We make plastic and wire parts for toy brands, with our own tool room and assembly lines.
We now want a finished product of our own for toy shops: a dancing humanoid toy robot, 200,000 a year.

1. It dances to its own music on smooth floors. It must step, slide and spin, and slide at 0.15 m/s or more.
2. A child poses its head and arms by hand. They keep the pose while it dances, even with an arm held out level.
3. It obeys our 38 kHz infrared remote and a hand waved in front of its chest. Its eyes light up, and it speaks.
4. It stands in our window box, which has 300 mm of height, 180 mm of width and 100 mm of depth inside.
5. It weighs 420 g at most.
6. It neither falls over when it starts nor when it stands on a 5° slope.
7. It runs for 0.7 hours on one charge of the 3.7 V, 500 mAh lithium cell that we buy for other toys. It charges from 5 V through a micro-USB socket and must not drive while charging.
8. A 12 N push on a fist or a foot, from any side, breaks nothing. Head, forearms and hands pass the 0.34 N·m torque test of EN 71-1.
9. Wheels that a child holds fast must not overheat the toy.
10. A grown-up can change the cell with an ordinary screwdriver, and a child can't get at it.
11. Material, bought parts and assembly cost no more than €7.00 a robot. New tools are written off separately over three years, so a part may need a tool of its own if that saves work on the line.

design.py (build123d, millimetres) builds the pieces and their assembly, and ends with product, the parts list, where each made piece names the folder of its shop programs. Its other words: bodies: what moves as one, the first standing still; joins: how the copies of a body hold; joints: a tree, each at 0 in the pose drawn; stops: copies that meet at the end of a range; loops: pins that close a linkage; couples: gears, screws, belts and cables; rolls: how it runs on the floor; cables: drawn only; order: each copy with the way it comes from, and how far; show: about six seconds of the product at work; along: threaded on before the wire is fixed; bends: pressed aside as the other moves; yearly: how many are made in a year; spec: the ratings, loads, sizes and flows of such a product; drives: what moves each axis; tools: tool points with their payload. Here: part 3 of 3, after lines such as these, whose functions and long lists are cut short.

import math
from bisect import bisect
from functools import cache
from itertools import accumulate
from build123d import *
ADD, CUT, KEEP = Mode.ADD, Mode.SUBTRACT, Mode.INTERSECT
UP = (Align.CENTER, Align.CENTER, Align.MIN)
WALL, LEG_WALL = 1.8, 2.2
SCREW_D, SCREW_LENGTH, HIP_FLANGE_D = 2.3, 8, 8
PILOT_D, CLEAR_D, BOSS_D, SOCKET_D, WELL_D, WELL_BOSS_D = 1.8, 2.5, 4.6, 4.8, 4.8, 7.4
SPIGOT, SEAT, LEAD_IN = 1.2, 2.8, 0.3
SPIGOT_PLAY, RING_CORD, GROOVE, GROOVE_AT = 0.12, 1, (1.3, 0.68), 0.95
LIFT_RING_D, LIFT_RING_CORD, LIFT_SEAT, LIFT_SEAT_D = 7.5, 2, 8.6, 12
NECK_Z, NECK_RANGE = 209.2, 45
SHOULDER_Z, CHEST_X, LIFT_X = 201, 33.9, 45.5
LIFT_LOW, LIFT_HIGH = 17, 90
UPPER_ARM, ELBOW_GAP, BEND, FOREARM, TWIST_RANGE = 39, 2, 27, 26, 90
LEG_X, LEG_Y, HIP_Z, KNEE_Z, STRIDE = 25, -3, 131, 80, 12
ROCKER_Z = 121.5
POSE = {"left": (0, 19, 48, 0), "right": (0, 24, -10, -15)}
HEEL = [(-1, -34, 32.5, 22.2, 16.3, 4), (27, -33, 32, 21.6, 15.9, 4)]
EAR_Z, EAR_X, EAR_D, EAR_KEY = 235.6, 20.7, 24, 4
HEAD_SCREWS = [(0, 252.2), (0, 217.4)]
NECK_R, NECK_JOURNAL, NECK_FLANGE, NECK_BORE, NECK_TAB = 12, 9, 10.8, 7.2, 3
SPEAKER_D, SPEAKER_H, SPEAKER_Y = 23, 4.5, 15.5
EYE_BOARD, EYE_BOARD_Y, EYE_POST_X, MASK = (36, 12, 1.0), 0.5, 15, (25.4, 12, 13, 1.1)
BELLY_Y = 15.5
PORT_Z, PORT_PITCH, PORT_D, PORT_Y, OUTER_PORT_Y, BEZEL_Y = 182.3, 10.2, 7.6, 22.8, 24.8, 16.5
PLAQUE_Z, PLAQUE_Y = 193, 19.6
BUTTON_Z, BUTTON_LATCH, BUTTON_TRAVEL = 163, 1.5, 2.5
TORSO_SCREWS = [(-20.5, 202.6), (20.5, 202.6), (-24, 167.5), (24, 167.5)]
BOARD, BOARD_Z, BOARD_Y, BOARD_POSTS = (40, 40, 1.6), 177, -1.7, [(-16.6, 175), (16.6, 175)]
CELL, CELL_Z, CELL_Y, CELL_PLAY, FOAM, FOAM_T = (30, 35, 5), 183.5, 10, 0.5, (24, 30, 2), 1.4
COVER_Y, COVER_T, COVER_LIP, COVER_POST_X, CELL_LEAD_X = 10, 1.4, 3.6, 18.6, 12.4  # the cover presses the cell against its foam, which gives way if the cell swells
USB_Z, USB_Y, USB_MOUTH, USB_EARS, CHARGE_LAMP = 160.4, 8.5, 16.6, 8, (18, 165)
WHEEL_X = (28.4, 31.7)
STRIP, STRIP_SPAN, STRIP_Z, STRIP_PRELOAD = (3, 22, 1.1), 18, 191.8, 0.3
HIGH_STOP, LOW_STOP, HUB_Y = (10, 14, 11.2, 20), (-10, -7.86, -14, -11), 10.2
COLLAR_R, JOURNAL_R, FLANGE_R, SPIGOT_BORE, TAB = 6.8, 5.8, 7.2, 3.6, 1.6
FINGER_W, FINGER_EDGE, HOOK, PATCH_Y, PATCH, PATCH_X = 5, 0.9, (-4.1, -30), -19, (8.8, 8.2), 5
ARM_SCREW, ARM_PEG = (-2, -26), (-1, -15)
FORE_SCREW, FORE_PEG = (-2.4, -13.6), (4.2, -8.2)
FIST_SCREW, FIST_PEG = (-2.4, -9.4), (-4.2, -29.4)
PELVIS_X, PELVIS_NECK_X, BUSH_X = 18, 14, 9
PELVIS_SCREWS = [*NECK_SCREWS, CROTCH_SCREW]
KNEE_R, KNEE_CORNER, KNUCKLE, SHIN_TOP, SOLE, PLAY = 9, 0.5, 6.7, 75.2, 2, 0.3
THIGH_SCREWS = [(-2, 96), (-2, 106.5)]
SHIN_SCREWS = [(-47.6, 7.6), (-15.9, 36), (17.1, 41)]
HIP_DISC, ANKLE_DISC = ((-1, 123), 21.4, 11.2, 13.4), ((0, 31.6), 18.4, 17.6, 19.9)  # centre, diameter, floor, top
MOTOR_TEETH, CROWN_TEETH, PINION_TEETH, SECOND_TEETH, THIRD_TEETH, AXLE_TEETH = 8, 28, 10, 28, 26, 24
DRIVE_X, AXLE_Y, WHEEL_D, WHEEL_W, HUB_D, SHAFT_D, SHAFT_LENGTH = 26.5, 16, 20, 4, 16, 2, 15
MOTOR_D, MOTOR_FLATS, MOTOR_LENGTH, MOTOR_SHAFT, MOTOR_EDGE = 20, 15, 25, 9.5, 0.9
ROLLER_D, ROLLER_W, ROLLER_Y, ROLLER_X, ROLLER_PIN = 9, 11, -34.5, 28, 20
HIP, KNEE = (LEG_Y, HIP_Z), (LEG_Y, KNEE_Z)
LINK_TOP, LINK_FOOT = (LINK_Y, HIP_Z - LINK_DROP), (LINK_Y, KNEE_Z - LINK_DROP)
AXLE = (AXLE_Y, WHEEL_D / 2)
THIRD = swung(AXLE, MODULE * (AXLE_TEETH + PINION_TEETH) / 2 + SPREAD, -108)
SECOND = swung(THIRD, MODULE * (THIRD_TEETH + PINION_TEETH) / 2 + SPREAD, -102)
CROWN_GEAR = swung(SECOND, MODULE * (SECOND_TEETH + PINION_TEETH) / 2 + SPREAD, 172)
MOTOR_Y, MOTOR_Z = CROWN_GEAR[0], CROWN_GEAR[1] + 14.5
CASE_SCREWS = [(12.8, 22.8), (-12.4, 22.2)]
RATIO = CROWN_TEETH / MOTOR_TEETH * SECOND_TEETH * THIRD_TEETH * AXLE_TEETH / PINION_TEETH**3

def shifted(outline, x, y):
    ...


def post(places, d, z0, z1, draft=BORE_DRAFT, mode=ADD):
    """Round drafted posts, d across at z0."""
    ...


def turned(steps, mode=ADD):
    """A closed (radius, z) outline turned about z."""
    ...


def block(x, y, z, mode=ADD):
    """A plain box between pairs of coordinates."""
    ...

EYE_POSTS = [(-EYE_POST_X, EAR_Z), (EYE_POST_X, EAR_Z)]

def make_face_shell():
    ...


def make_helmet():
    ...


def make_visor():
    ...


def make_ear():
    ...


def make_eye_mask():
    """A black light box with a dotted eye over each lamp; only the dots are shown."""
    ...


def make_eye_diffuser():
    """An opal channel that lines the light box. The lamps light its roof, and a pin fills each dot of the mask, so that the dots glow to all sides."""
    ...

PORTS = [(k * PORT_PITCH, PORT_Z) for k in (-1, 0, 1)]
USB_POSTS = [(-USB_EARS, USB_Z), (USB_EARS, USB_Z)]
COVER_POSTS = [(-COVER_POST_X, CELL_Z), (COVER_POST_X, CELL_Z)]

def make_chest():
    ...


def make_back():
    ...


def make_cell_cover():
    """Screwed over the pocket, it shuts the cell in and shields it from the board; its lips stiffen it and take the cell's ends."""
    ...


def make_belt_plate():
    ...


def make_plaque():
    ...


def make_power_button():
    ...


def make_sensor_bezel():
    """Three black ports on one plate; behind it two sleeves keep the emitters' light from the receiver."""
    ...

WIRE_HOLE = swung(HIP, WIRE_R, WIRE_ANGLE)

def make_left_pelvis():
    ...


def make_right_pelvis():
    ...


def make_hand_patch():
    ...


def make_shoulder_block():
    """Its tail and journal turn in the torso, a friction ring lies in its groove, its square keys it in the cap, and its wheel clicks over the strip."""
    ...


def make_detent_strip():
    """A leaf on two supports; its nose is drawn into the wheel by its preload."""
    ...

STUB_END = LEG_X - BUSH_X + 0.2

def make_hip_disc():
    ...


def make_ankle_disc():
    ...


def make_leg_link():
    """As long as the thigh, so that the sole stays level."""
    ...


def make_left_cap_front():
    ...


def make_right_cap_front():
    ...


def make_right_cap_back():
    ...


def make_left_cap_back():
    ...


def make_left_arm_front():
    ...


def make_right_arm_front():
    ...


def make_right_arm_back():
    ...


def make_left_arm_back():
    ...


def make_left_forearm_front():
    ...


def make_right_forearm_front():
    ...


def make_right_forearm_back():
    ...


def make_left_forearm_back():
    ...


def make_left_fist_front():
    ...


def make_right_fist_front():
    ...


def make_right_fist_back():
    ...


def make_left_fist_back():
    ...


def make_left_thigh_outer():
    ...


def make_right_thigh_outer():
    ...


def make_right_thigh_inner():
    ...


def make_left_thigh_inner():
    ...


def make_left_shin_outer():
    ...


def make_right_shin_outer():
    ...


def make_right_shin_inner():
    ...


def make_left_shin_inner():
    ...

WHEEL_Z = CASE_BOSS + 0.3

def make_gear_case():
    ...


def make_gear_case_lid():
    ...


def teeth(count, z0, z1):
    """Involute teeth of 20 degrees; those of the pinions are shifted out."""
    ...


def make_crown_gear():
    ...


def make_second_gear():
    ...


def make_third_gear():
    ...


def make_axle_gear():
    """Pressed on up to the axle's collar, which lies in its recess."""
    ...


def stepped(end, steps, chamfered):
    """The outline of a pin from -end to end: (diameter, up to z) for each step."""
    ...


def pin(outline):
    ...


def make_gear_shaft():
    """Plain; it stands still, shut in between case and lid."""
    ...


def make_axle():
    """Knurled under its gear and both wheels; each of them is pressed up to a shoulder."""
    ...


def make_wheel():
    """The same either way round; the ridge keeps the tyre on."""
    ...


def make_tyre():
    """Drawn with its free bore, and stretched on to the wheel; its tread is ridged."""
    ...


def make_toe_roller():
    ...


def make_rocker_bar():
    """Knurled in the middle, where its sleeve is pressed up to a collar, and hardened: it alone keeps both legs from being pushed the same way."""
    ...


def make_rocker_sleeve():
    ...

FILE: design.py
# ---------------------------------------------------------------- boards and bought parts

# Sockets on the main board, seen from the back: place, pins, pitch. Molex PicoBlade 1.25 and, for the cell, JST PH 2.0.
SOCKETS = {"head": ((0, 14), 4, 1.25), "left motor": ((-10.2, -1), 2, 1.25), "right motor": ((10.2, -1), 2, 1.25), "charge": ((13.6, -16), 2, 1.25), "cell": ((-14.6, -15), 3, 2.0)}
SWITCH_AT, SWITCH_SIZE, PLUNGER_END = (0, BUTTON_Z - BOARD_Z), (8.5, 8.5, 8), 14
BOARD_CORNER, RECEIVER_LEADS = 2, -2.3
EYE_PADS = [(3.4, -2.4), (5.9, -2.4)]
FUSE, FUSE_RISE = (3.2, 1.6, 0.8), 5  # each motor's fuse lies above its socket
LEAD_D, LEAD_PITCH, LEAD_BEND, PLUG_RIM, PLUG_GRIP = 0.8, 1.0, 3, 0.9, 0.02
TAG_Y, SPEAKER_TAG = 7.4, (2.6, -9, 3.4)
BUTTON_BACK = BELLY_Y - WALL


def bare_board(size, holes):
    with BuildPart() as board:
        with BuildSketch():
            RectangleRounded(size[0], size[1], BOARD_CORNER)
            with Locations(*holes):
                Circle(CLEAR_D / 2, mode=CUT)
        extrude(amount=size[2])
    return board.part


MAIN_HOLES = [(x, z - BOARD_Z) for x, z in BOARD_POSTS]
EYE_HOLES = [(x, 0) for x, _ in EYE_POSTS]


@cache
def make_main_board():
    return bare_board(BOARD, MAIN_HOLES)


@cache
def make_eye_board():
    return bare_board(EYE_BOARD, EYE_HOLES)


@cache
def make_foam_pad():
    """Drawn as the cell squeezes it; it is 2 thick when free."""
    with BuildPart() as foam:
        with BuildSketch():
            RectangleRounded(*FOAM)
        extrude(amount=FOAM_T)
    return foam.part


def tapping_screw(flange=0.0):
    r, top = SCREW_D / 2, 1.9 + 0.5 * bool(flange)
    head = [(flange / 2, 0), (flange / 2, 0.6), (2.2, 0.7)] if flange else [(2.2, 0)]
    with BuildPart() as screw:
        turned([(0, -SCREW_LENGTH), (0.25, -SCREW_LENGTH), (r, 1.84 - SCREW_LENGTH), (r, 0), *head, (2.2, top - 0.8), (1.45, top), (0, top)])
        for size in ((2.4, 0.55), (0.55, 2.4)):  # cross recess
            block(*[(-v / 2, v / 2) for v in size], (top - 1.1, top), CUT)
    return screw.part


@cache
def make_screw():
    return tapping_screw()


@cache
def make_hip_screw():
    return tapping_screw(HIP_FLANGE_D)


@cache
def make_roller_pin():
    return pin(shifted(stepped(ROLLER_PIN / 2, [(SHAFT_D, ROLLER_PIN / 2)], 0.2), 0, ROLLER_PIN / 2))


def ring(bore, cord):
    with BuildPart() as piece:
        Torus((bore + cord) / 2, cord / 2)
    return piece.part


@cache
def make_neck_ring():
    return ring(2 * (NECK_JOURNAL - GROOVE[1]), RING_CORD)


@cache
def make_arm_ring():
    return ring(2 * (JOURNAL_R - GROOVE[1]), RING_CORD)


@cache
def make_lift_ring():
    """Stretched a little over the boss of the cap."""
    return ring(LIFT_RING_D + 0.2, LIFT_RING_CORD)


@cache
def make_motor():
    """Can and end bell of a 130 motor, its two tags, and the suppressor that lies between them."""
    with BuildPart() as motor:
        post([(0, 0)], MOTOR_D, -MOTOR_LENGTH, 0, 0)
        block((-MOTOR_D, MOTOR_D), (-MOTOR_FLATS / 2, MOTOR_FLATS / 2), (-MOTOR_LENGTH, 0), KEEP)
        fillet(motor.edges().group_by(Axis.Z)[-1], MOTOR_EDGE)
        post([(0, 0)], 6, 0, 1.6, 0)
        post([(0, 0)], 10, -MOTOR_LENGTH - 2, -MOTOR_LENGTH, 0)
        for s in (-1, 1):
            block((s * (TAG_Y - 0.2), s * (TAG_Y + 0.2)), (-1, 1), (-MOTOR_LENGTH - 3, -MOTOR_LENGTH))
        block((-TAG_Y, TAG_Y), (-0.25, 0.25), (-MOTOR_LENGTH - 2.9, -MOTOR_LENGTH - 2.4))
        block((-2, 2), (-1.2, 1.2), (-MOTOR_LENGTH - 3.6, -MOTOR_LENGTH - 2.2))
        post([(0, 0)], SHAFT_D + 0.06, -MOTOR_LENGTH - 1, 1.6, 0, CUT)
        post([(0, 0)], 13.2, -20.4, -3.6, 0, CUT)
    return motor.part


@cache
def make_motor_rotor():
    with BuildPart() as rotor:
        post([(0, 0)], SHAFT_D, -MOTOR_LENGTH - 0.9, MOTOR_SHAFT, 0)
        post([(0, 0)], 12.6, -20.2, -3.8, 0)
    return rotor.part


@cache
def make_motor_pinion():
    """Pressed on until the ram meets the shaft's end."""
    with BuildPart() as pinion:
        teeth(MOTOR_TEETH, 5, MOTOR_SHAFT)
        post([(0, 0)], SHAFT_D - 0.03, 5, MOTOR_SHAFT, 0, CUT)
    return pinion.part


@cache
def make_cell():
    with BuildPart() as cell:
        Box(*CELL, align=UP)
        fillet(cell.edges().filter_by(Axis.Y), 1.2)
    return cell.part


@cache
def make_speaker():
    with BuildPart() as speaker:
        turned([(0, 0.4), (4, 0.4), (5, 0.9), (SPEAKER_D / 2 - 1.2, 0.3), (SPEAKER_D / 2 - 1.2, 0), (SPEAKER_D / 2, 0), (SPEAKER_D / 2, 2.2), (6.5, 3.2), (6.5, SPEAKER_H), (0, SPEAKER_H)])
        x, y, z = SPEAKER_TAG
        with Locations((-x, y, z - 0.7), (x, y, z - 0.7)):
            Box(2, 2, 1.4)  # solder tags
    return speaker.part


@cache
def make_charging_socket():
    """Micro-USB B: the mouth is 6.9 by 1.85."""
    deep = USB_MOUTH - USB_Y
    with BuildPart() as usb:
        block((-4, 4), (-1.6, 1.6), (-2.5, deep))
        with BuildSketch():
            SlotCenterToCenter(2 * USB_EARS, 5)
            with Locations(*[(x, 0) for x, _ in USB_POSTS]):
                Circle(CLEAR_D / 2, mode=CUT)
        extrude(amount=-1.5)
        block((-3.45, 3.45), (-0.925, 0.925), (deep - 4, deep), CUT)
        block((-2.5, 2.5), (0, 0.6), (deep - 4, deep - 0.6))
    return usb.part


@cache
def make_emitter():
    """A 5 mm infrared lamp on its spacer."""
    foot = OUTER_PORT_Y + BOARD_Y - 10.6
    with BuildPart() as lamp:
        turned([(0, 0), (2.4, 0), (2.4, foot), (2.9, foot), (2.9, foot + 1), (2.5, foot + 1), (2.5, foot + 9.4), (0, foot + 9.4)])
        fillet(lamp.edges().sort_by(Axis.Z)[-1], 2.3)
    return lamp.part


@cache
def make_receiver():
    top = BEZEL_Y + BOARD_Y - 1.6
    with BuildPart() as receiver:
        block((-3.2, 3.2), (-3.6, 3.2), (top - 3.2, top))
        block((-3.2, 3.2), (RECEIVER_LEADS - 1.3, RECEIVER_LEADS + 1.3), (0, top - 3.2))  # holder for its three leads
        post([(0, 0)], 4.4, top, top + 2.2, 0)
        fillet(receiver.edges().sort_by(Axis.Z)[-1], 2)
    return receiver.part


@cache
def make_switch():
    with BuildPart() as switch:
        Box(*SWITCH_SIZE, align=UP)
        block((-1.55, 1.55), (-1.05, 1.05), (4.5 - BUTTON_TRAVEL, SWITCH_SIZE[2]), CUT)
    return switch.part


@cache
def make_switch_plunger():
    with BuildPart() as plunger:
        block((-1.5, 1.5), (-1, 1), (4.5, PLUNGER_END))
    return plunger.part


@cache
def make_motor_fuse():
    """It limits a held motor's current if the controller hangs."""
    with BuildPart() as fuse:
        Box(*FUSE, align=UP)
    return fuse.part


def connector_size(pins, pitch):
    return ((pins - 1) * pitch + 3, 3.2, 4.2) if pitch < 2 else ((pins - 1) * pitch + 3.9, 4.5, 6)


def header(pins, pitch):
    long, wide, high = connector_size(pins, pitch)
    with BuildPart() as piece:
        Box(long, wide, high, align=UP)
        block((0.5 - long / 2, long / 2 - 0.5), (0.5 - wide / 2, wide / 2 - 0.5), (1.2, high), CUT)
        block((-0.6, 0.6), (0, wide / 2), (2, high), CUT)  # keyway
    return piece.part


def plug(pins, pitch):
    long, wide, high = connector_size(pins, pitch)
    with BuildPart() as piece:
        block((0.5 - PLUG_GRIP - long / 2, long / 2 - 0.5 + PLUG_GRIP), (0.5 - wide / 2, wide / 2 - 0.5), (1.2, high + 0.2))
        block((-long / 2, long / 2), (0.5 - wide / 2, wide / 2 - 0.5), (high + 0.2, high + PLUG_RIM))
        block((-0.5, 0.5), (0, wide / 2 - 0.1), (2.2, high))  # key
    return piece.part


@cache
def make_socket_2():
    return header(2, 1.25)


@cache
def make_plug_2():
    return plug(2, 1.25)


@cache
def make_head_socket():
    return header(4, 1.25)


@cache
def make_head_plug():
    return plug(4, 1.25)


@cache
def make_cell_socket():
    return header(3, 2.0)


@cache
def make_cell_plug():
    return plug(3, 2.0)


# ---------------------------------------------------------------- places

HANDS = {"left": 1, "right": -1}
ON_FRONT = Plane.XZ.location
ON_BACK = Rot(0, 0, 180) * ON_FRONT
ON_LEFT = Plane.YZ.location
ON_RIGHT = Rot(0, 0, 180) * ON_LEFT
OUTWARD = {"left": ON_LEFT, "right": ON_RIGHT}
INWARD = {"left": ON_RIGHT, "right": ON_LEFT}


def arm_frames(hand):
    """Where cap, upper arm, forearm and fist stand."""
    s, (swing, lift, elbow, wrist) = HANDS[hand], POSE[hand]
    cap = Pos(s * LIFT_X, 0, SHOULDER_Z) * Rot(-swing, 0, 0)
    arm = cap * Rot(0, -s * lift, 0)
    forearm = arm * Pos(0, 0, -UPPER_ARM - ELBOW_GAP) * Rot(0, 0, s * elbow) * Rot(0, s * BEND, 0)
    return {"cap": cap, "arm": arm, "forearm": forearm, "fist": forearm * Pos(0, 0, -FOREARM) * Rot(0, 0, s * wrist)}


def meshed(wheel, wheel_teeth, wheel_turn, pinion):
    """The turn at which a pinion's teeth lie in its wheel's gaps."""
    line = math.degrees(math.atan2(pinion[1] - wheel[1], pinion[0] - wheel[0]))
    return line + 180 - (180 - wheel_teeth * (line - wheel_turn)) / PINION_TEETH


ARMS = {hand: arm_frames(hand) for hand in HANDS}
ARM_SCREWS = {"cap": (0, 0), "arm": ARM_SCREW, "forearm": FORE_SCREW, "fist": FIST_SCREW}
LEGS = {hand: Pos(s * LEG_X, 0, 0) for hand, s in HANDS.items()}
DRIVES = {hand: Pos(s * DRIVE_X, 0, 0) * ON_LEFT for hand, s in HANDS.items()}
THIRD_TURN = meshed(AXLE, AXLE_TEETH, 0, THIRD)
SECOND_TURN = meshed(THIRD, THIRD_TEETH, THIRD_TURN, SECOND)
CROWN_TURN = meshed(SECOND, SECOND_TEETH, SECOND_TURN, CROWN_GEAR)
PINION_TURN = -90 + (180 + CROWN_TEETH * (90 - CROWN_TURN)) / MOTOR_TEETH
MOTOR_AT = Pos(MOTOR_Y, MOTOR_Z, 0) * Rot(90, 0, 0)
WHEELS = [drive * Pos(*AXLE, s * (WHEEL_Z + WHEEL_W / 2)) for drive in DRIVES.values() for s in (1, -1)]
ARM_RINGS = [place for hand, frames in ARMS.items() for place in (OUTWARD[hand] * Pos(0, SHOULDER_Z, CHEST_X - GROOVE_AT), frames["arm"] * Pos(0, 0, GROOVE_AT - UPPER_ARM), frames["fist"] * Pos(0, 0, GROOVE_AT))]
BOARD_AT = ON_BACK * Pos(0, BOARD_Z, BOARD_Y)
BOARD_FRONT = ON_FRONT * Pos(0, BOARD_Z, -BOARD_Y)
EYES_AT = ON_FRONT * Pos(0, EAR_Z, -EYE_BOARD_Y)
SOCKET_AT = {name: BOARD_AT * Pos(*at, BOARD[2]) for name, (at, _, _) in SOCKETS.items()}
ROCKER_AT = ON_LEFT * Pos(LEG_Y, ROCKER_Z, 0)
USB_AT = ON_BACK * Pos(0, USB_Z, USB_Y)
COVER_AT = ON_BACK * Pos(0, CELL_Z, COVER_Y)
SPEAKER_AT = ON_BACK * Pos(0, EAR_Z, SPEAKER_Y) * Rot(0, 180, 0)

# The screws by the joint that they close, in the order of their numbers
SCREWS = {
    "head": [ON_BACK * Pos(x, y, SEAT) for x, y in HEAD_SCREWS],
    "eyes": [EYES_AT * Pos(x, y, EYE_BOARD[2] + MASK[3]) for x, y in EYE_HOLES],
    "torso": [ON_BACK * Pos(x, y, SEAT) for x, y in TORSO_SCREWS],
    "board": [BOARD_AT * Pos(x, y, BOARD[2]) for x, y in MAIN_HOLES],
    "charging": [USB_AT * Pos(x, 0, -1.5) * Rot(180, 0, 0) for x, _ in USB_POSTS],
    "cover": [COVER_AT * Pos(x, 0, -COVER_T) * Rot(180, 0, 0) for x, _ in COVER_POSTS],
    "pelvis": [ON_RIGHT * Pos(-x, y, SEAT) for x, y in PELVIS_SCREWS],
}
for hand, s in HANDS.items():
    SCREWS |= {f"{hand} {link}": [ARMS[hand][link] * ON_BACK * Pos(-s * x, y, SEAT)] for link, (x, y) in ARM_SCREWS.items()}
    SCREWS |= {f"{hand} {link}": [LEGS[hand] * INWARD[hand] * Pos(-s * x, y, SEAT) for x, y in places] for link, places in (("thigh", THIGH_SCREWS), ("shin", SHIN_SCREWS + [KNEE]))}
    SCREWS[f"{hand} case"] = [DRIVES[hand] * Pos(x, y, SEAT) for x, y in CASE_SCREWS]

if __name__ == "__main__":
    assembly = Compound(children=[
        ON_FRONT * make_chest(),  # Chest-1
        ON_BACK * make_back(),  # Back-1
        ON_FRONT * make_belt_plate(),  # Belt plate-1
        ON_FRONT * Pos(0, PLAQUE_Z, PLAQUE_Y) * make_plaque(),  # Plaque-1
        ON_FRONT * Pos(0, BUTTON_Z, BUTTON_BACK) * make_power_button(),  # Power button-1
        ON_FRONT * Pos(0, PORT_Z, BEZEL_Y - 1.3) * make_sensor_bezel(),  # Sensor bezel-1
        BOARD_AT * make_main_board(),  # Main board-1
        *[BOARD_FRONT * Pos(x, z - BOARD_Z) * make_emitter() for x, z in PORTS[::2]],  # Emitter
        BOARD_FRONT * Pos(0, PORT_Z - BOARD_Z) * make_receiver(),  # Receiver-1
        BOARD_FRONT * Pos(*SWITCH_AT) * make_switch(),  # Switch-1
        BOARD_FRONT * Pos(*SWITCH_AT) * make_switch_plunger(),  # Switch plunger-1
        *[SOCKET_AT[name] * make_socket_2() for name in ("left motor", "right motor", "charge")],  # Socket 2
        *[SOCKET_AT[name] * make_plug_2() for name in ("left motor", "right motor", "charge")],  # Plug 2
        *[SOCKET_AT[name] * Pos(0, FUSE_RISE) * make_motor_fuse() for name in ("left motor", "right motor")],  # Motor fuse
        SOCKET_AT["head"] * make_head_socket(),  # Head socket-1
        SOCKET_AT["head"] * make_head_plug(),  # Head plug-1
        SOCKET_AT["cell"] * make_cell_socket(),  # Cell socket-1
        SOCKET_AT["cell"] * make_cell_plug(),  # Cell plug-1
        ON_BACK * Pos(0, CELL_Z, CELL_Y) * make_cell(),  # Cell-1
        ON_BACK * Pos(0, CELL_Z, CELL_Y + CELL[2]) * make_foam_pad(),  # Foam pad-1
        COVER_AT * make_cell_cover(),  # Cell cover-1
        USB_AT * make_charging_socket(),  # Charging socket-1
        ON_FRONT * make_face_shell(),  # Face shell-1
        ON_BACK * make_helmet(),  # Helmet-1
        ON_FRONT * make_visor(),  # Visor-1
        *[side * Pos(0, EAR_Z, EAR_X) * make_ear() for side in OUTWARD.values()],  # Ear
        EYES_AT * make_eye_board(),  # Eye board-1
        EYES_AT * Pos(0, 0, EYE_BOARD[2]) * make_eye_mask(),  # Eye mask-1
        EYES_AT * Pos(0, 0, EYE_BOARD[2]) * make_eye_diffuser(),  # Eye diffuser-1
        SPEAKER_AT * make_speaker(),  # Speaker-1
        *[side * Pos(0, SHOULDER_Z, WHEEL_X[0]) * make_shoulder_block() for side in OUTWARD.values()],  # Shoulder block
        *[side * Pos(0, STRIP_Z, (sum(WHEEL_X) - STRIP[0]) / 2) * make_detent_strip() for side in OUTWARD.values()],  # Detent strip
        ARMS["left"]["cap"] * ON_FRONT * make_left_cap_front(),  # Left cap front-1
        ARMS["left"]["cap"] * ON_BACK * make_left_cap_back(),  # Left cap back-1
        ARMS["left"]["arm"] * ON_FRONT * make_left_arm_front(),  # Left arm front-1
        ARMS["left"]["arm"] * ON_BACK * make_left_arm_back(),  # Left arm back-1
        ARMS["left"]["forearm"] * ON_FRONT * make_left_forearm_front(),  # Left forearm front-1
        ARMS["left"]["forearm"] * ON_BACK * make_left_forearm_back(),  # Left forearm back-1
        ARMS["left"]["fist"] * ON_FRONT * make_left_fist_front(),  # Left fist front-1
        ARMS["left"]["fist"] * ON_BACK * make_left_fist_back(),  # Left fist back-1
        ARMS["right"]["cap"] * ON_FRONT * make_right_cap_front(),  # Right cap front-1
        ARMS["right"]["cap"] * ON_BACK * make_right_cap_back(),  # Right cap back-1
        ARMS["right"]["arm"] * ON_FRONT * make_right_arm_front(),  # Right arm front-1
        ARMS["right"]["arm"] * ON_BACK * make_right_arm_back(),  # Right arm back-1
        ARMS["right"]["forearm"] * ON_FRONT * make_right_forearm_front(),  # Right forearm front-1
        ARMS["right"]["forearm"] * ON_BACK * make_right_forearm_back(),  # Right forearm back-1
        ARMS["right"]["fist"] * ON_FRONT * make_right_fist_front(),  # Right fist front-1
        ARMS["right"]["fist"] * ON_BACK * make_right_fist_back(),  # Right fist back-1
        Pos(0, 0, NECK_Z - GROOVE_AT) * make_neck_ring(),  # Neck ring-1
        *[ARMS[hand]["cap"] * ON_BACK * Pos(0, 0, (LIFT_SEAT + HUB_Y) / 2) * make_lift_ring() for hand in HANDS],  # Lift ring
        *[place * make_arm_ring() for place in ARM_RINGS],  # Arm ring
        *[ARMS[hand]["fist"] * OUTWARD[hand] * make_hand_patch() for hand in HANDS],  # Hand patch
        ON_LEFT * make_left_pelvis(),  # Left pelvis-1
        ON_RIGHT * make_right_pelvis(),  # Right pelvis-1
        ROCKER_AT * make_rocker_bar(),  # Rocker bar-1
        ROCKER_AT * make_rocker_sleeve(),  # Rocker sleeve-1
        LEGS["left"] * ON_LEFT * make_left_thigh_outer(),  # Left thigh outer-1
        LEGS["left"] * ON_RIGHT * make_left_thigh_inner(),  # Left thigh inner-1
        LEGS["left"] * ON_LEFT * make_left_shin_outer(),  # Left shin outer-1
        LEGS["left"] * ON_RIGHT * make_left_shin_inner(),  # Left shin inner-1
        LEGS["right"] * ON_RIGHT * make_right_thigh_outer(),  # Right thigh outer-1
        LEGS["right"] * ON_LEFT * make_right_thigh_inner(),  # Right thigh inner-1
        LEGS["right"] * ON_RIGHT * make_right_shin_outer(),  # Right shin outer-1
        LEGS["right"] * ON_LEFT * make_right_shin_inner(),  # Right shin inner-1
        *[LEGS[hand] * Pos(0, *HIP_DISC[0]) * OUTWARD[hand] * Pos(0, 0, HIP_DISC[2]) * make_hip_disc() for hand in HANDS],  # Hip disc
        *[LEGS[hand] * Pos(0, *ANKLE_DISC[0]) * OUTWARD[hand] * Pos(0, 0, ANKLE_DISC[2]) * make_ankle_disc() for hand in HANDS],  # Ankle disc
        *[LEGS[hand] * Pos(0, *HIP) * INWARD[hand] * Pos(0, 0, STUB_END) * make_hip_screw() for hand in HANDS],  # Hip screw
        *[leg * ON_LEFT * Pos(*LINK_FOOT) * make_leg_link() for leg in LEGS.values()],  # Leg link
        *[drive * Rot(0, 180, 0) * make_gear_case() for drive in DRIVES.values()],  # Gear case
        *[drive * make_gear_case_lid() for drive in DRIVES.values()],  # Gear case lid
        *[drive * MOTOR_AT * make_motor() for drive in DRIVES.values()],  # Motor
        *[drive * MOTOR_AT * make_motor_rotor() for drive in DRIVES.values()],  # Motor rotor
        *[drive * MOTOR_AT * Rot(0, 0, PINION_TURN) * make_motor_pinion() for drive in DRIVES.values()],  # Motor pinion
        *[drive * Pos(*CROWN_GEAR) * Rot(0, 0, CROWN_TURN) * make_crown_gear() for drive in DRIVES.values()],  # Crown gear
        *[drive * Pos(*SECOND) * Rot(0, 0, SECOND_TURN) * make_second_gear() for drive in DRIVES.values()],  # Second gear
        *[drive * Pos(*THIRD) * Rot(0, 0, THIRD_TURN) * make_third_gear() for drive in DRIVES.values()],  # Third gear
        *[drive * Pos(*at) * make_gear_shaft() for drive in DRIVES.values() for at in (CROWN_GEAR, SECOND, THIRD)],  # Gear shaft
        *[drive * Pos(*AXLE) * make_axle_gear() for drive in DRIVES.values()],  # Axle gear
        *[drive * Pos(*AXLE) * make_axle() for drive in DRIVES.values()],  # Axle
        *[place * make_wheel() for place in WHEELS],  # Wheel
        *[place * make_tyre() for place in WHEELS],  # Tyre
        *[Pos(s * ROLLER_X, ROLLER_Y, ROLLER_D / 2) * ON_LEFT * make_toe_roller() for s in HANDS.values()],  # Toe roller
        *[Pos(s * ROLLER_X - ROLLER_PIN / 2, ROLLER_Y, ROLLER_D / 2) * ON_LEFT * make_roller_pin() for s in HANDS.values()],  # Roller pin
        *[place * make_screw() for places in SCREWS.values() for place in places],  # Screw
    ])


# ---------------------------------------------------------------- product


def spot(frame, *point):
    return [round(v, 3) for v in (frame * Pos(*point)).position]


def way(frame, *direction):
    return [round(v, 5) for v in (frame * Pos(*direction)).position - frame.position]


def screws(joint):
    first = list(accumulate((len(places) for places in SCREWS.values()), initial=1))[list(SCREWS).index(joint)]
    return [f"Screw-{first + k}" for k in range(len(SCREWS[joint]))]


def made(name, material="ABS", finish="white plastic", **more):
    return {name: {"folder": name.lower().replace(" ", "_"), "material": material, "finish": finish, **more}}


def bought(name, what, finish, material, grams, **more):
    return {name: {"bought": what, "finish": finish, "material": material, "grams": grams, **more}}


def put(copies, direction=None, travel=30):
    return {"put": [copies] if isinstance(copies, str) else copies} | ({"from": direction, "travel": travel} if direction else {})


def stretched(copy):
    """A rubber ring or tyre is pulled open over a flange or ridge and let into its seat."""
    return {"put": [copy], "in_place": "opened"}


def group(name, *steps):
    return {"group": name, "steps": list(steps)}


def hinge(name, on, moves, at, axis, limits=None, **more):
    return {"name": name, "type": "hinge", "on": on, "moves": moves, "at": at, "axis": axis, **({"range": limits} if limits else {}), **more}


BLUE, BLACK, ACETAL = "#1236b4 plastic", "black plastic", "acetal (POM)"
MOTOR = "brushed motor 130, 3.7 V 1.5 W, 11500 rpm free at 0.13 A, 1.5 A at stall, with 100 nF suppressor"
SWITCH = "latching push switch 8.5 x 8.5 x 14, 30 V 0.1 A"
X, Y, Z, NOT_X, NOT_Y = [1, 0, 0], [0, 1, 0], [0, 0, 1], [-1, 0, 0], [0, -1, 0]
ROCKER_REACH = LEG_X - KNUCKLE + WALL / 2
ROCKER_SWING = round(STRIDE * (HIP_Z - ROCKER_Z) / ROCKER_REACH, 1)

# The visor is smoked and lets the eyes' light through
# The gears are greased, and the foam pad sticks to the back by its own adhesive; neither grease nor adhesive is a piece
pieces = (
    made("Chest") | made("Back") | made("Belt plate") | made("Plaque", finish=BLUE) | made("Power button", finish=BLUE) | made("Sensor bezel", finish=BLACK)
    | made("Face shell") | made("Helmet") | made("Visor", "PC", "#08080a plastic") | made("Ear", finish=BLUE) | made("Eye mask", finish=BLACK) | made("Eye diffuser", "PS", "translucent white plastic")
    | made("Main board", "FR4", "green") | made("Eye board", "FR4", "green") | made("Foam pad", "foam", "black foam") | made("Cell cover")
    | made("Shoulder block", ACETAL) | made("Detent strip", ACETAL, flexible=True) | made("Hand patch", finish=BLUE)
    | made("Left pelvis") | made("Right pelvis") | made("Rocker bar", "bolt steel 23MnB4", "nickel") | made("Rocker sleeve", ACETAL)
    | made("Hip disc", finish=BLUE) | made("Ankle disc", finish=BLUE) | made("Leg link", finish=BLACK)
    | made("Gear case", ACETAL, "#d9d4c4 plastic") | made("Gear case lid", ACETAL, "#d9d4c4 plastic") | made("Gear shaft", "cold-heading steel C10C", "nickel")
    | made("Crown gear", ACETAL) | made("Second gear", ACETAL) | made("Third gear", ACETAL) | made("Axle gear", ACETAL)
    | made("Axle", "cold-heading steel C10C", "nickel") | made("Wheel") | made("Tyre", "TPE", "dark grey rubber") | made("Toe roller", ACETAL)
    | {"Screw": {"bought": "TAPPING 2.3x8"}, "Roller pin": {"bought": "ISO2338 2x20"}}
    | bought("Hip screw", "flange-head tapping screw 2.3 x 8, flange 8", "zinc steel", "steel", 0.6, threads=[{"male": True, "d": SCREW_D, "pitch": -1, "from": [0, 0, 0], "to": [0, 0, -SCREW_LENGTH]}])
    | bought("Neck ring", "O-ring 16.5 x 1, NBR 70", "black rubber", "rubber", 0.05) | bought("Arm ring", "O-ring 10 x 1, NBR 70", "black rubber", "rubber", 0.04)
    | bought("Lift ring", "O-ring 7.5 x 2, NBR 70", "black rubber", "rubber", 0.12)
    | bought("Motor", MOTOR, "zinc steel", "steel", 12) | bought("Motor rotor", MOTOR, "steel", "steel", 6)
    | bought("Motor pinion", "motor pinion, 8 teeth, module 0.5, 5.3 over the tips, bore 2", "brass", "brass", 0.4)
    | bought("Cell", "lithium polymer cell 503035, 3.7 V 500 mAh, with protection circuit and thermistor", "#2a6fd6 plastic", "lithium polymer", 11)
    | bought("Speaker", "speaker 23 mm, 8 ohm 0.5 W", "zinc steel", "steel", 4)
    | bought("Charging socket", "micro-USB B panel socket, 5 V 1 A", "nickel", "brass", 1.2)
    | bought("Emitter", "infrared LED 5 mm, 940 nm 50 mA, on spacer", "#2a2a30 plastic", "epoxy", 0.4)
    | bought("Receiver", "infrared receiver 38 kHz, 2.5 to 5.5 V, in holder", BLACK, "epoxy", 0.5)
    | bought("Motor fuse", "resettable fuse 1206, holds 0.5 A, trips at 1 A, 6 V or more, at most 0.75 ohm", BLACK, "epoxy", 0.02)
    | bought("Switch", SWITCH, "grey plastic", "PA6", 0.8) | bought("Switch plunger", SWITCH, "white plastic", ACETAL, 0.1)
    | bought("Socket 2", "PicoBlade header, 2 pins, 1 A", "white plastic", "PA6", 0.1) | bought("Plug 2", "PicoBlade plug, 2 pins, 1 A", "white plastic", "PA6", 0.1)
    | bought("Head socket", "PicoBlade header, 4 pins, 1 A", "white plastic", "PA6", 0.1) | bought("Head plug", "PicoBlade plug, 4 pins, 1 A", "white plastic", "PA6", 0.1)

    | bought("Cell socket", "JST PH header, 3 pins, 2 A", "white plastic", "PA6", 0.2) | bought("Cell plug", "JST PH plug, 3 pins, 2 A", "white plastic", "PA6", 0.2)
)

bodies = {
    "torso": ["Chest-1"],
    "head": ["Face shell-1", "Helmet-1", "Visor-1", "Ear-1", "Ear-2", "Eye board-1", "Eye mask-1", "Eye diffuser-1", "Speaker-1", "Neck ring-1", *screws("head"), *screws("eyes")],
    "button": ["Power button-1", "Switch plunger-1"],
    "rocker": ["Rocker bar-1", "Rocker sleeve-1"],
}
PLUGS = {"Socket 2-1": "Plug 2-1", "Socket 2-2": "Plug 2-2", "Socket 2-3": "Plug 2-3", "Head socket-1": "Head plug-1", "Cell socket-1": "Cell plug-1"}
joins = [
    ["Visor-1", "Face shell-1", "glue"], ["Ear-1", "Face shell-1", "glue"], ["Ear-2", "Face shell-1", "glue"], ["Speaker-1", "Helmet-1", "glue"],
    ["Plaque-1", "Chest-1", "glue"], ["Belt plate-1", "Chest-1", "glue"], ["Foam pad-1", "Back-1", "glue"], ["Rocker bar-1", "Rocker sleeve-1", "press"],
    *[[part, "Main board-1", "solder"] for part in ("Emitter-1", "Emitter-2", "Receiver-1", "Switch-1", "Motor fuse-1", "Motor fuse-2", *PLUGS)],
    *[[plug_, socket_, "press"] for socket_, plug_ in PLUGS.items()],  # a plug is held by its contacts and a friction lock
]
joints = [
    hinge("neck", "torso", "head", [0, 0, NECK_Z], Z, [-NECK_RANGE, NECK_RANGE], holds_by=["Neck ring-1", "Back-1"]),  # this ring is greased; those of the arms run dry
    {"name": "power", "type": "slide", "on": "torso", "moves": "button", "at": [0, -BELLY_Y, BUTTON_Z], "axis": Y, "range": [0, BUTTON_TRAVEL], "holds_by": ["Switch plunger-1", "Switch-1"]},
    hinge("rocker", "torso", "rocker", [0, LEG_Y, ROCKER_Z], Z, [-ROCKER_SWING, ROCKER_SWING]),  # the hips' stops end its swing
]
stops = [{"joint": "neck", "at": a, "between": ["Helmet-1", "Back-1"]} for a in (-NECK_RANGE, NECK_RANGE)]
stops += [{"joint": "power", "at": 0, "between": ["Power button-1", "Chest-1"]}, {"joint": "power", "at": BUTTON_TRAVEL, "between": ["Switch plunger-1", "Switch-1"]}]
loops, couples, drives, limb_steps = [], [], [], []

for n, (hand, s) in enumerate(HANDS.items(), 1):
    frames, (_, lift, elbow, wrist), inward, outward = ARMS[hand], POSE[hand], [-s, 0, 0], [s, 0, 0]
    shell = lambda link, half: f"{hand.title()} {link} {half}-1"
    own = lambda *names: [f"{hand} {name}" for name in names]
    shafts = {gear: f"Gear shaft-{3 * n - 2 + k}" for k, gear in enumerate(("Crown", "Second", "Third"))}
    wheels = [2 * n - 1, 2 * n]

    for link, halves in (*((link, ("front", "back")) for link in ARM_SCREWS), ("thigh", ("outer", "inner")), ("shin", ("outer", "inner"))):
        for half in halves:
            pieces |= made(f"{hand.title()} {link} {half}", finish=BLUE if link == "cap" else "white plastic")

    # The arm: friction rings hold all four joints, and the swing clicks as well. Held level, the arm asks 10 mN m of the shoulder.
    bodies |= {f"{hand} {link}": [shell(link, "front"), shell(link, "back"), *screws(f"{hand} {link}")] for link in ARM_SCREWS}
    rings = {link: f"Arm ring-{3 * n - 2 + k}" for k, link in enumerate(("cap", "forearm", "fist"))}
    bodies[f"{hand} cap"] += [f"Shoulder block-{n}", f"Lift ring-{n}", rings["cap"]]
    bodies[f"{hand} forearm"] += [rings["forearm"]]
    bodies[f"{hand} fist"] += [f"Hand patch-{n}", rings["fist"]]
    joins.append([f"Hand patch-{n}", shell("fist", "front"), "glue"])
    lifts, elbows, wrists = [LIFT_LOW - lift, LIFT_HIGH - lift], [-TWIST_RANGE - elbow, TWIST_RANGE - elbow], [-TWIST_RANGE - wrist, TWIST_RANGE - wrist]
    joints += [
        hinge(f"{hand} swing", "torso", f"{hand} cap", spot(frames["cap"], 0, 0, 0), NOT_X, holds_by=[rings["cap"], "Chest-1"]),
        # With the arm hanging close and the elbow turned inward the fist meets the thigh, so lift and elbow have their whole range once the arm is swung forward
        hinge(*own("lift", "cap", "arm"), spot(frames["arm"], 0, 0, 0), way(frames["arm"], 0, -s, 0), lifts, holds_by=[f"Lift ring-{n}", shell("arm", "back")], after={f"{hand} swing": 45}),
        hinge(*own("elbow", "arm", "forearm"), spot(frames["forearm"], 0, 0, 0), way(frames["arm"], 0, 0, s), elbows, holds_by=[rings["forearm"], shell("arm", "front")], after={f"{hand} swing": 45}),
        hinge(*own("wrist", "forearm", "fist"), spot(frames["fist"], 0, 0, 0), way(frames["fist"], 0, 0, s), wrists, holds_by=[rings["fist"], shell("forearm", "front")]),
    ]
    for joint, limits, pair in (("lift", lifts, [shell("arm", "front"), shell("cap", "front")]), ("elbow", elbows, [shell("forearm", "back"), shell("arm", "front")]), ("wrist", wrists, [shell("fist", "back"), shell("forearm", "front")])):
        stops += [{"joint": f"{hand} {joint}", "at": a, "between": pair} for a in limits]
    inside = {"fist": [f"Hand patch-{n}"], "forearm": [f"@{hand} fist"], "arm": [f"@{hand} forearm"], "cap": [f"@{hand} arm", f"@{hand} block", f"Lift ring-{n}"]}
    limb_steps.append(group(f"{hand} block", put(f"Shoulder block-{n}"), stretched(rings["cap"])))
    for link, contents in inside.items():
        behind = way(frames[link], 0, 1, 0)
        limb_steps.append(group(f"{hand} {link}", put(shell(link, "front")), *[put(part, behind) for part in contents], put(shell(link, "back"), behind), put(screws(f"{hand} {link}"), behind),
                                *([stretched(rings[link])] if link in ("forearm", "fist") else [])))

    # The leg: thigh and link are a parallelogram, and the rocker ties it to the other leg
    bodies |= {
        f"{hand} thigh": [shell("thigh", "outer"), shell("thigh", "inner"), f"Hip disc-{n}", f"Hip screw-{n}", *screws(f"{hand} thigh")],
        f"{hand} shin": [shell("shin", "outer"), shell("shin", "inner"), *(f"{name}-{n}" for name in ("Ankle disc", "Gear case", "Gear case lid", "Motor", "Roller pin")), *shafts.values(), *screws(f"{hand} shin"), *screws(f"{hand} case")],
        f"{hand} link": [f"Leg link-{n}"],
        f"{hand} roller": [f"Toe roller-{n}"],
        f"{hand} wheels": [f"Axle-{n}", f"Axle gear-{n}", *(f"{name}-{k}" for k in wheels for name in ("Wheel", "Tyre"))],
        f"{hand} rotor": [f"Motor rotor-{n}", f"Motor pinion-{n}"],
        **{f"{hand} {gear.lower()}": [f"{gear} gear-{n}"] for gear in shafts},
    }
    joins += [[f"Hip disc-{n}", shell("thigh", "outer"), "glue"], [f"Ankle disc-{n}", shell("shin", "outer"), "glue"], [f"Motor pinion-{n}", f"Motor rotor-{n}", "press"], [f"Axle gear-{n}", f"Axle-{n}", "press"]]
    joins += [[f"{a}-{k}", b, "press"] for k in wheels for a, b in (("Wheel", f"Axle-{n}"), ("Tyre", f"Wheel-{k}"))]
    joints += [
        hinge(f"{hand} hip", "torso", f"{hand} thigh", [s * LEG_X, *HIP], NOT_X, [-STRIDE, STRIDE], holds_by="load"),  # free: the wheels pull the leg along and their gears' drag holds it
        hinge(*own("knee", "thigh", "shin"), [s * LEG_X, *KNEE], X, [-STRIDE, STRIDE]),
        hinge(f"{hand} link", "torso", f"{hand} link", [s * LEG_X, *LINK_TOP], NOT_X, [-STRIDE, STRIDE]),
        hinge(*own("wheels", "shin", "wheels"), [s * DRIVE_X, *AXLE], X),
        hinge(*own("roller", "shin", "roller"), [s * ROLLER_X, ROLLER_Y, ROLLER_D / 2], X),
        *[hinge(*own(gear, "shin", gear), [s * DRIVE_X, *at], X) for gear, at in (("third", THIRD), ("second", SECOND), ("crown", CROWN_GEAR))],
        hinge(*own("rotor", "shin", "rotor"), [s * DRIVE_X, MOTOR_Y, MOTOR_Z], Z),
    ]
    stops += [{"joint": f"{hand} hip", "at": a, "between": [shell("thigh", "inner"), f"{hand.title()} pelvis-1"]} for a in (-STRIDE, STRIDE)]
    loops += [{"between": own("link", "shin"), "at": [s * LEG_X, *LINK_FOOT], "axis": X}]
    # As the thigh swings, the bar's end draws inward and downward in the thigh's window
    loops += [{"between": [f"{hand} thigh", "rocker"], "type": "slot", "at": [s * ROCKER_REACH, LEG_Y, ROCKER_Z], "axis": X, "along": [s * round((HIP_Z - ROCKER_Z) / ROCKER_REACH, 2), 0, 1]}]
    train = [("wheels", f"Axle gear-{n}"), ("third", f"Third gear-{n}"), ("second", f"Second gear-{n}"), ("crown", f"Crown gear-{n}"), ("rotor", f"Motor pinion-{n}")]
    ratios = [-AXLE_TEETH / PINION_TEETH, -THIRD_TEETH / PINION_TEETH, -SECOND_TEETH / PINION_TEETH, CROWN_TEETH / MOTOR_TEETH]
    couples += [{"follows": f"{hand} {b[0]}", "drive": f"{hand} {a[0]}", "ratio": ratio, "between": [b[1], a[1]]} for a, b, ratio in zip(train, train[1:], ratios)]
    # 0.6 mN m at 0.35 A and 1.3 at the bridge's limit of 0.6 A, through 61:1 at 66%. Sliding takes under 0.3 A, at 9,200 rpm behind the fuse: 151 at the wheels, or 0.16 m/s
    drives.append({"joint": f"{hand} wheels", "by": [f"Motor-{n}", f"Motor rotor-{n}"], "rated": 0.024, "peak": 0.052, "speed": round(9200 * 6 / RATIO)})
    limb_steps += [
        group(f"{hand} axle", put(f"Axle gear-{n}"), put(f"Axle-{n}", X, 40)),
        group(f"{hand} motor", put([f"Motor-{n}", f"Motor rotor-{n}"]), put(f"Motor pinion-{n}", [0, 0, -1])),
        *[group(f"wheel {k}", put(f"Wheel-{k}"), stretched(f"Tyre-{k}")) for k in wheels],
        group(f"{hand} drive", put(f"Gear case-{n}"), put(list(shafts.values()), X), *[put(f"{gear} gear-{n}", X) for gear in shafts], put(f"@{hand} axle", X), put(f"@{hand} motor", X),
              put(f"Gear case lid-{n}", X), put(screws(f"{hand} case"), X), *[put(f"@wheel {k}", side) for k, side in zip(wheels, (X, NOT_X))]),
        # The motor's finished lead is laid in the open thigh, and its plug is passed through the wire holes of the inner half and of the pelvis
        group(f"{hand} leg", put(shell("shin", "outer")), put(f"Ankle disc-{n}", outward),
              *[put(part, inward, 45) for part in (f"@{hand} drive", f"Roller pin-{n}", f"Toe roller-{n}", shell("thigh", "outer"), f"Leg link-{n}", shell("thigh", "inner"))], put(screws(f"{hand} thigh"), inward),
              put(shell("shin", "inner"), inward, 45), put(screws(f"{hand} shin"), inward), put(f"{hand.title()} pelvis-1", inward, 40), put(f"Hip screw-{n}", inward)),
    ]

order = [
    *limb_steps,
    group("rocker", put("Rocker sleeve-1"), put("Rocker bar-1", X, 45)),
    group("legs", put("@left leg"), put("@rocker", NOT_X, 45), put("@right leg", NOT_X, 45), put(screws("pelvis"), NOT_X, 50), put("Hip disc-1", X), put("Hip disc-2", NOT_X)),
    group("helmet", put("Helmet-1"), put("Speaker-1", NOT_Y), put("Eye board-1", NOT_Y), put("Eye diffuser-1", NOT_Y), put("Eye mask-1", NOT_Y), put(screws("eyes"), NOT_Y)),
    group("head", put("Face shell-1"), put("Visor-1", Y), put("@helmet", Y, 40), put(screws("head"), Y), put("Ear-1", X), put("Ear-2", NOT_X), stretched("Neck ring-1")),
    group("board", put("Main board-1"), put(["Emitter-1", "Emitter-2", "Receiver-1"], NOT_Y), put(["Switch-1", "Switch plunger-1"], NOT_Y), put([*PLUGS, "Motor fuse-1", "Motor fuse-2"], Y)),
    group("back", put("Back-1"), put("Foam pad-1", NOT_Y), put("Cell-1", NOT_Y), put("Cell cover-1", NOT_Y), put(screws("cover"), NOT_Y), put("Charging socket-1", NOT_Y), put(screws("charging"), NOT_Y)),
    put("Chest-1"), put("Power button-1", Y), put("Sensor bezel-1", Y), put("@board", Y), put(screws("board"), Y), put(["Detent strip-1", "Detent strip-2"], Y),
    put("@legs", Y, 80), put("@head", Y, 50), put("@left cap", Y, 70), put("@right cap", Y, 70), put(list(PLUGS.values()), Y),
    put("@back", Y, 45), put(screws("torso"), Y), put("Plaque-1", NOT_Y), put("Belt plate-1", NOT_Y),
]


def lead(colours, *points):
    """Wires side by side. A point: body, place, heading, and the step from one wire to the next."""
    middle = (len(colours) - 1) / 2
    return [{"d": LEAD_D, "finish": f"{colour} plastic", "through": [[body_, [round(p + (k - middle) * a, 2) for p, a in zip(at, step)], list(heading)] for body_, at, heading, step in points]} for k, colour in enumerate(colours)]


def plug_top(name):
    """Where the wires leave a plug, and their step."""
    _, pins, pitch = SOCKETS[name]
    return spot(SOCKET_AT[name], 0, 0, connector_size(pins, pitch)[2] + PLUG_RIM), pitch


def motor_lead(hand, s):
    """From the tags through the knuckle, up the front of the thigh, past the hip's stub and out of the pelvis's neck."""
    (x, y, z), pitch = plug_top(f"{hand} motor")
    shin, thigh, hole, tags = f"{hand} shin", f"{hand} thigh", WIRE_HOLE, MOTOR_Z + MOTOR_LENGTH + 3
    side, inward = [-s * LEAD_PITCH, 0, 0], [-s, 0, 0]
    wires = lead(
        ("red", "black"),
        (thigh, (s * LEG_X, LEG_Y - 3.2, KNEE_Z - 6.4), (0, -0.6, 0.8), side), (thigh, (s * LEG_X, LEG_Y - 5.4, KNEE_Z), Z, side), (thigh, (s * LEG_X, LEG_Y - 8, 92), Z, side), (thigh, (s * (LEG_X + 4), LEG_Y - 8.4, 106), Z, side),
        (thigh, (s * (LEG_X + 1), hole[0], hole[1] - 5), Z, side), (thigh, (s * (LEG_X - 4), *hole), inward, [0, 0, -LEAD_PITCH]), ("torso", (s * (BUSH_X + 2), *hole), inward, [0, 0, -LEAD_PITCH]),
        ("torso", (s * 3.5, hole[0] + 3, HIP_Z + 2), (0, 0.5, 0.87), side), ("torso", (s * 2.5, 0, 146), Z, side), ("torso", (s * 2.5, 0.6, 152), Z, side),
        ("torso", (0.6 * x, y - 1.4, z - 14), Z, side), ("torso", (x, y + LEAD_BEND, z - LEAD_BEND), Z, [-s * pitch, 0, 0]), ("torso", (x, y, z), NOT_Y, [-s * pitch, 0, 0]),
    )
    for wire, k in zip(wires, (-1, 1)):
        wire["through"].insert(0, [shin, [s * DRIVE_X, round(MOTOR_Y + k * TAG_Y, 2), round(tags, 2)], [0, -0.9, 0.44] if k > 0 else [0, 0.4, 0.9]])
    return wires


def head_lead():
    """Up through the neck and round the chin's boss: two wires to the eyes and two to the speaker."""
    (x, y, z), pitch = plug_top("head")
    wires, step = [], [LEAD_PITCH, 0, 0]
    eyes, speaker = [spot(EYES_AT, *pad_, 0) for pad_ in EYE_PADS], [spot(SPEAKER_AT, k * SPEAKER_TAG[0], *SPEAKER_TAG[1:]) for k in (-1, 1)]
    for s, colours, ends, heading in ((1, ("yellow", "black"), eyes, NOT_Y), (-1, ("white", "blue"), speaker, Y)):
        pair = lead(colours, ("torso", (x + s * pitch, y, z), Y, [pitch, 0, 0]), ("torso", (x + s * pitch, y + LEAD_BEND, z + LEAD_BEND), Z, [pitch, 0, 0]), ("torso", (s * 1.2, 1, NECK_Z - 6), Z, step),
                    ("head", (s * 5.6, 3.4, NECK_Z + 8), Z, step))
        for wire, end in zip(pair, sorted(ends)):
            wire["through"] += [["head", [end[0], round(end[1] - heading[1] * LEAD_BEND, 2), round(end[2] - LEAD_BEND, 2)], Z]] * (s > 0) + [["head", end, heading]]
        wires += pair
    return wires


def supply_leads():
    """Both are about 90 long and lie folded, so that the back can stand open beside the chest while they are plugged."""
    (x, y, z), pitch = plug_top("charge")
    down, out, back, up, lane, turn = [0, 0, -1], [LEAD_PITCH, 0, 0], [-pitch, 0, 0], [0, 0, LEAD_PITCH], COVER_Y - COVER_T - 1, CELL_Z + 13
    charge = lead(("red", "black"), ("torso", (0, lane, USB_Z + 2.5), Z, out), ("torso", (-5.6, lane, CELL_Z), Z, out), ("torso", (-5.6, lane, turn), Z, out), ("torso", ((x - 5.6) / 2, lane, turn + 4), NOT_X, up),
                  ("torso", (x, lane, turn), down, back), ("torso", (x, lane, z + LEAD_BEND), down, back), ("torso", (x, y, z), NOT_Y, back))
    (x, y, z), pitch = plug_top("cell")
    rear, low = y + LEAD_BEND + 0.6, USB_Z - 7
    cell = lead(("red", "black", "white"), ("torso", (CELL_LEAD_X, CELL_Y + 2.4, CELL_Z - CELL[1] / 2), down, out), ("torso", (CELL_LEAD_X, CELL_Y + 2.4, USB_Z - 1), down, out), ("torso", (6, rear, low), NOT_X, [0, 0, -LEAD_PITCH]),
                ("torso", (-13, rear, low), NOT_X, [0, 0, -LEAD_PITCH]), ("torso", (-13 - LEAD_BEND, rear - LEAD_BEND, low), NOT_Y, [0, 0, -LEAD_PITCH]), ("torso", (-13, rear - 2 * LEAD_BEND, low), X, [0, 0, -LEAD_PITCH]),
                ("torso", (6, rear - 2 * LEAD_BEND, low), X, [0, 0, -LEAD_PITCH]), ("torso", (x, y + LEAD_BEND, z - LEAD_BEND), Z, [pitch, 0, 0]), ("torso", (x, y, z), NOT_Y, [pitch, 0, 0]))
    return charge + cell


# Rails. USB 5 V 0.4 A: charging socket, red and black lead, J2, to the charger U2 (TP4056, 0.36 A, lamp D3).
#   Cell 3.7 V 1.6 A peak: red, black and white (thermistor) lead, BT1, through the fuse F1 (2 A) and the load transistors Q1 and Q12 (AO3401A) to all the rest. The switch SW1 carries only their gate current.
# Left and right motor, 0.4 A: two bridges of four transistors, Q4 to Q7 and Q8 to Q11 (AO3401A and AO3400A), the resettable fuses F2 and F3 (0.5 A, trip at 1 A), J3 and J4, a red and black lead of 28 AWG down each leg.
#   U1 reads the shunts R11 and R12, chops each bridge at 0.6 A, which is 0.9 W in a blocked motor of 1.5 W, and stops a motor that stays at that limit.
# Eyes, 2 x 14 mA: Q2 and J5, the yellow and black lead through the neck.
# Speaker, 0.32 A peak: the voice chip U5 (WTN6170, 170 s of songs and speech) pulses Q3; R13 and J5, the white and blue lead through the neck.
# Emitters D1 and D2, 15 mA: two outputs of the controller U1 (ATtiny1614). Receiver U3: an input of U1. They and the switch are soldered in the main board.
# The switch is the stop: it cuts the drives. While the cell charges, the USB rail lifts a sense line through R4, and U1 keeps both bridges off. There is no brake or encoder.
# Every move is timed by U1, which pauses before it reverses a motor; its program is no part of this design
# A bead of hot-melt beside each soldered end takes the pull off the wire; it is not drawn
cables = [*motor_lead("left", 1), *motor_lead("right", -1), *head_lead(), *supply_leads()]

show = [
    {"move": {"left lift": 68, "right lift": 63, "left elbow": -48, "right elbow": 10}, "seconds": 0.9},
    {"move": {"left swing": 165, "right swing": 45, "left lift": 25, "right lift": 30, "left elbow": 30, "right elbow": 85}, "seconds": 1.1},
    {"move": {"neck": 30, "left wrist": 70, "right wrist": 80}, "seconds": 0.6},
    {"move": {"power": BUTTON_TRAVEL}, "seconds": 0.2},
    {"move": {"power": BUTTON_LATCH}, "seconds": 0.1},
    {"light": True, "seconds": 0.3},
    *[{"move": {"roll": 10 + 20 * k, "left hip": 11 * (-1) ** k}, "seconds": 0.5} for k in range(4)],
    {"move": {"roll": 80, "left hip": 0}, "seconds": 0.3},
    {"move": {"roll": 230}, "seconds": 1},
]

product = {
    "name": "Dancing humanoid toy robot",
    "yearly": 200000,
    "pieces": pieces,
    "bodies": bodies,
    "joins": joins,
    "joints": joints,
    "stops": stops,
    "loops": loops,
    "couples": couples,
    "drives": drives,
    "tools": [{"on": f"{hand.title()} fist front-1", "at": spot(ARMS[hand]["fist"], s * HOOK[0], 0, HOOK[1]), "payload_kg": 0} for hand, s in HANDS.items()],  # the fists are closed and carry nothing
    "bends": [[f"Detent strip-{n}", f"Shoulder block-{n}"] for n in (1, 2)],
    "rolls": {"along": NOT_Y, "wheels": [["left wheels", "Tyre-1", "Tyre-2"], ["right wheels", "Tyre-3", "Tyre-4"], ["left roller", "Toe roller-1"], ["right roller", "Toe roller-2"]]},
    "cables": cables,
    "order": order,
    "show": show,
    "spec": {
        "grams": 374,
        "size": [None, 84, 261],
        "volts": 3.7,
        "run_hours": 0.7,
        "loads": [{"joint": joint, "newton_metres": 0.34} for joint in ("neck", "left elbow", "left wrist")]  # the torque test of EN 71-1
        + [{"joint": "left lift", "newton_metres": 1.2}, {"joint": "left hip", "newton_metres": 0.6}]  # 12 N on a fist, and on a foot
        + [{"on": "Left shin outer-1", "newtons": 12, "way": X, "at": [LEG_X + HEEL[0][3], 0, 6]}],  # and sideways on a foot
    },
}
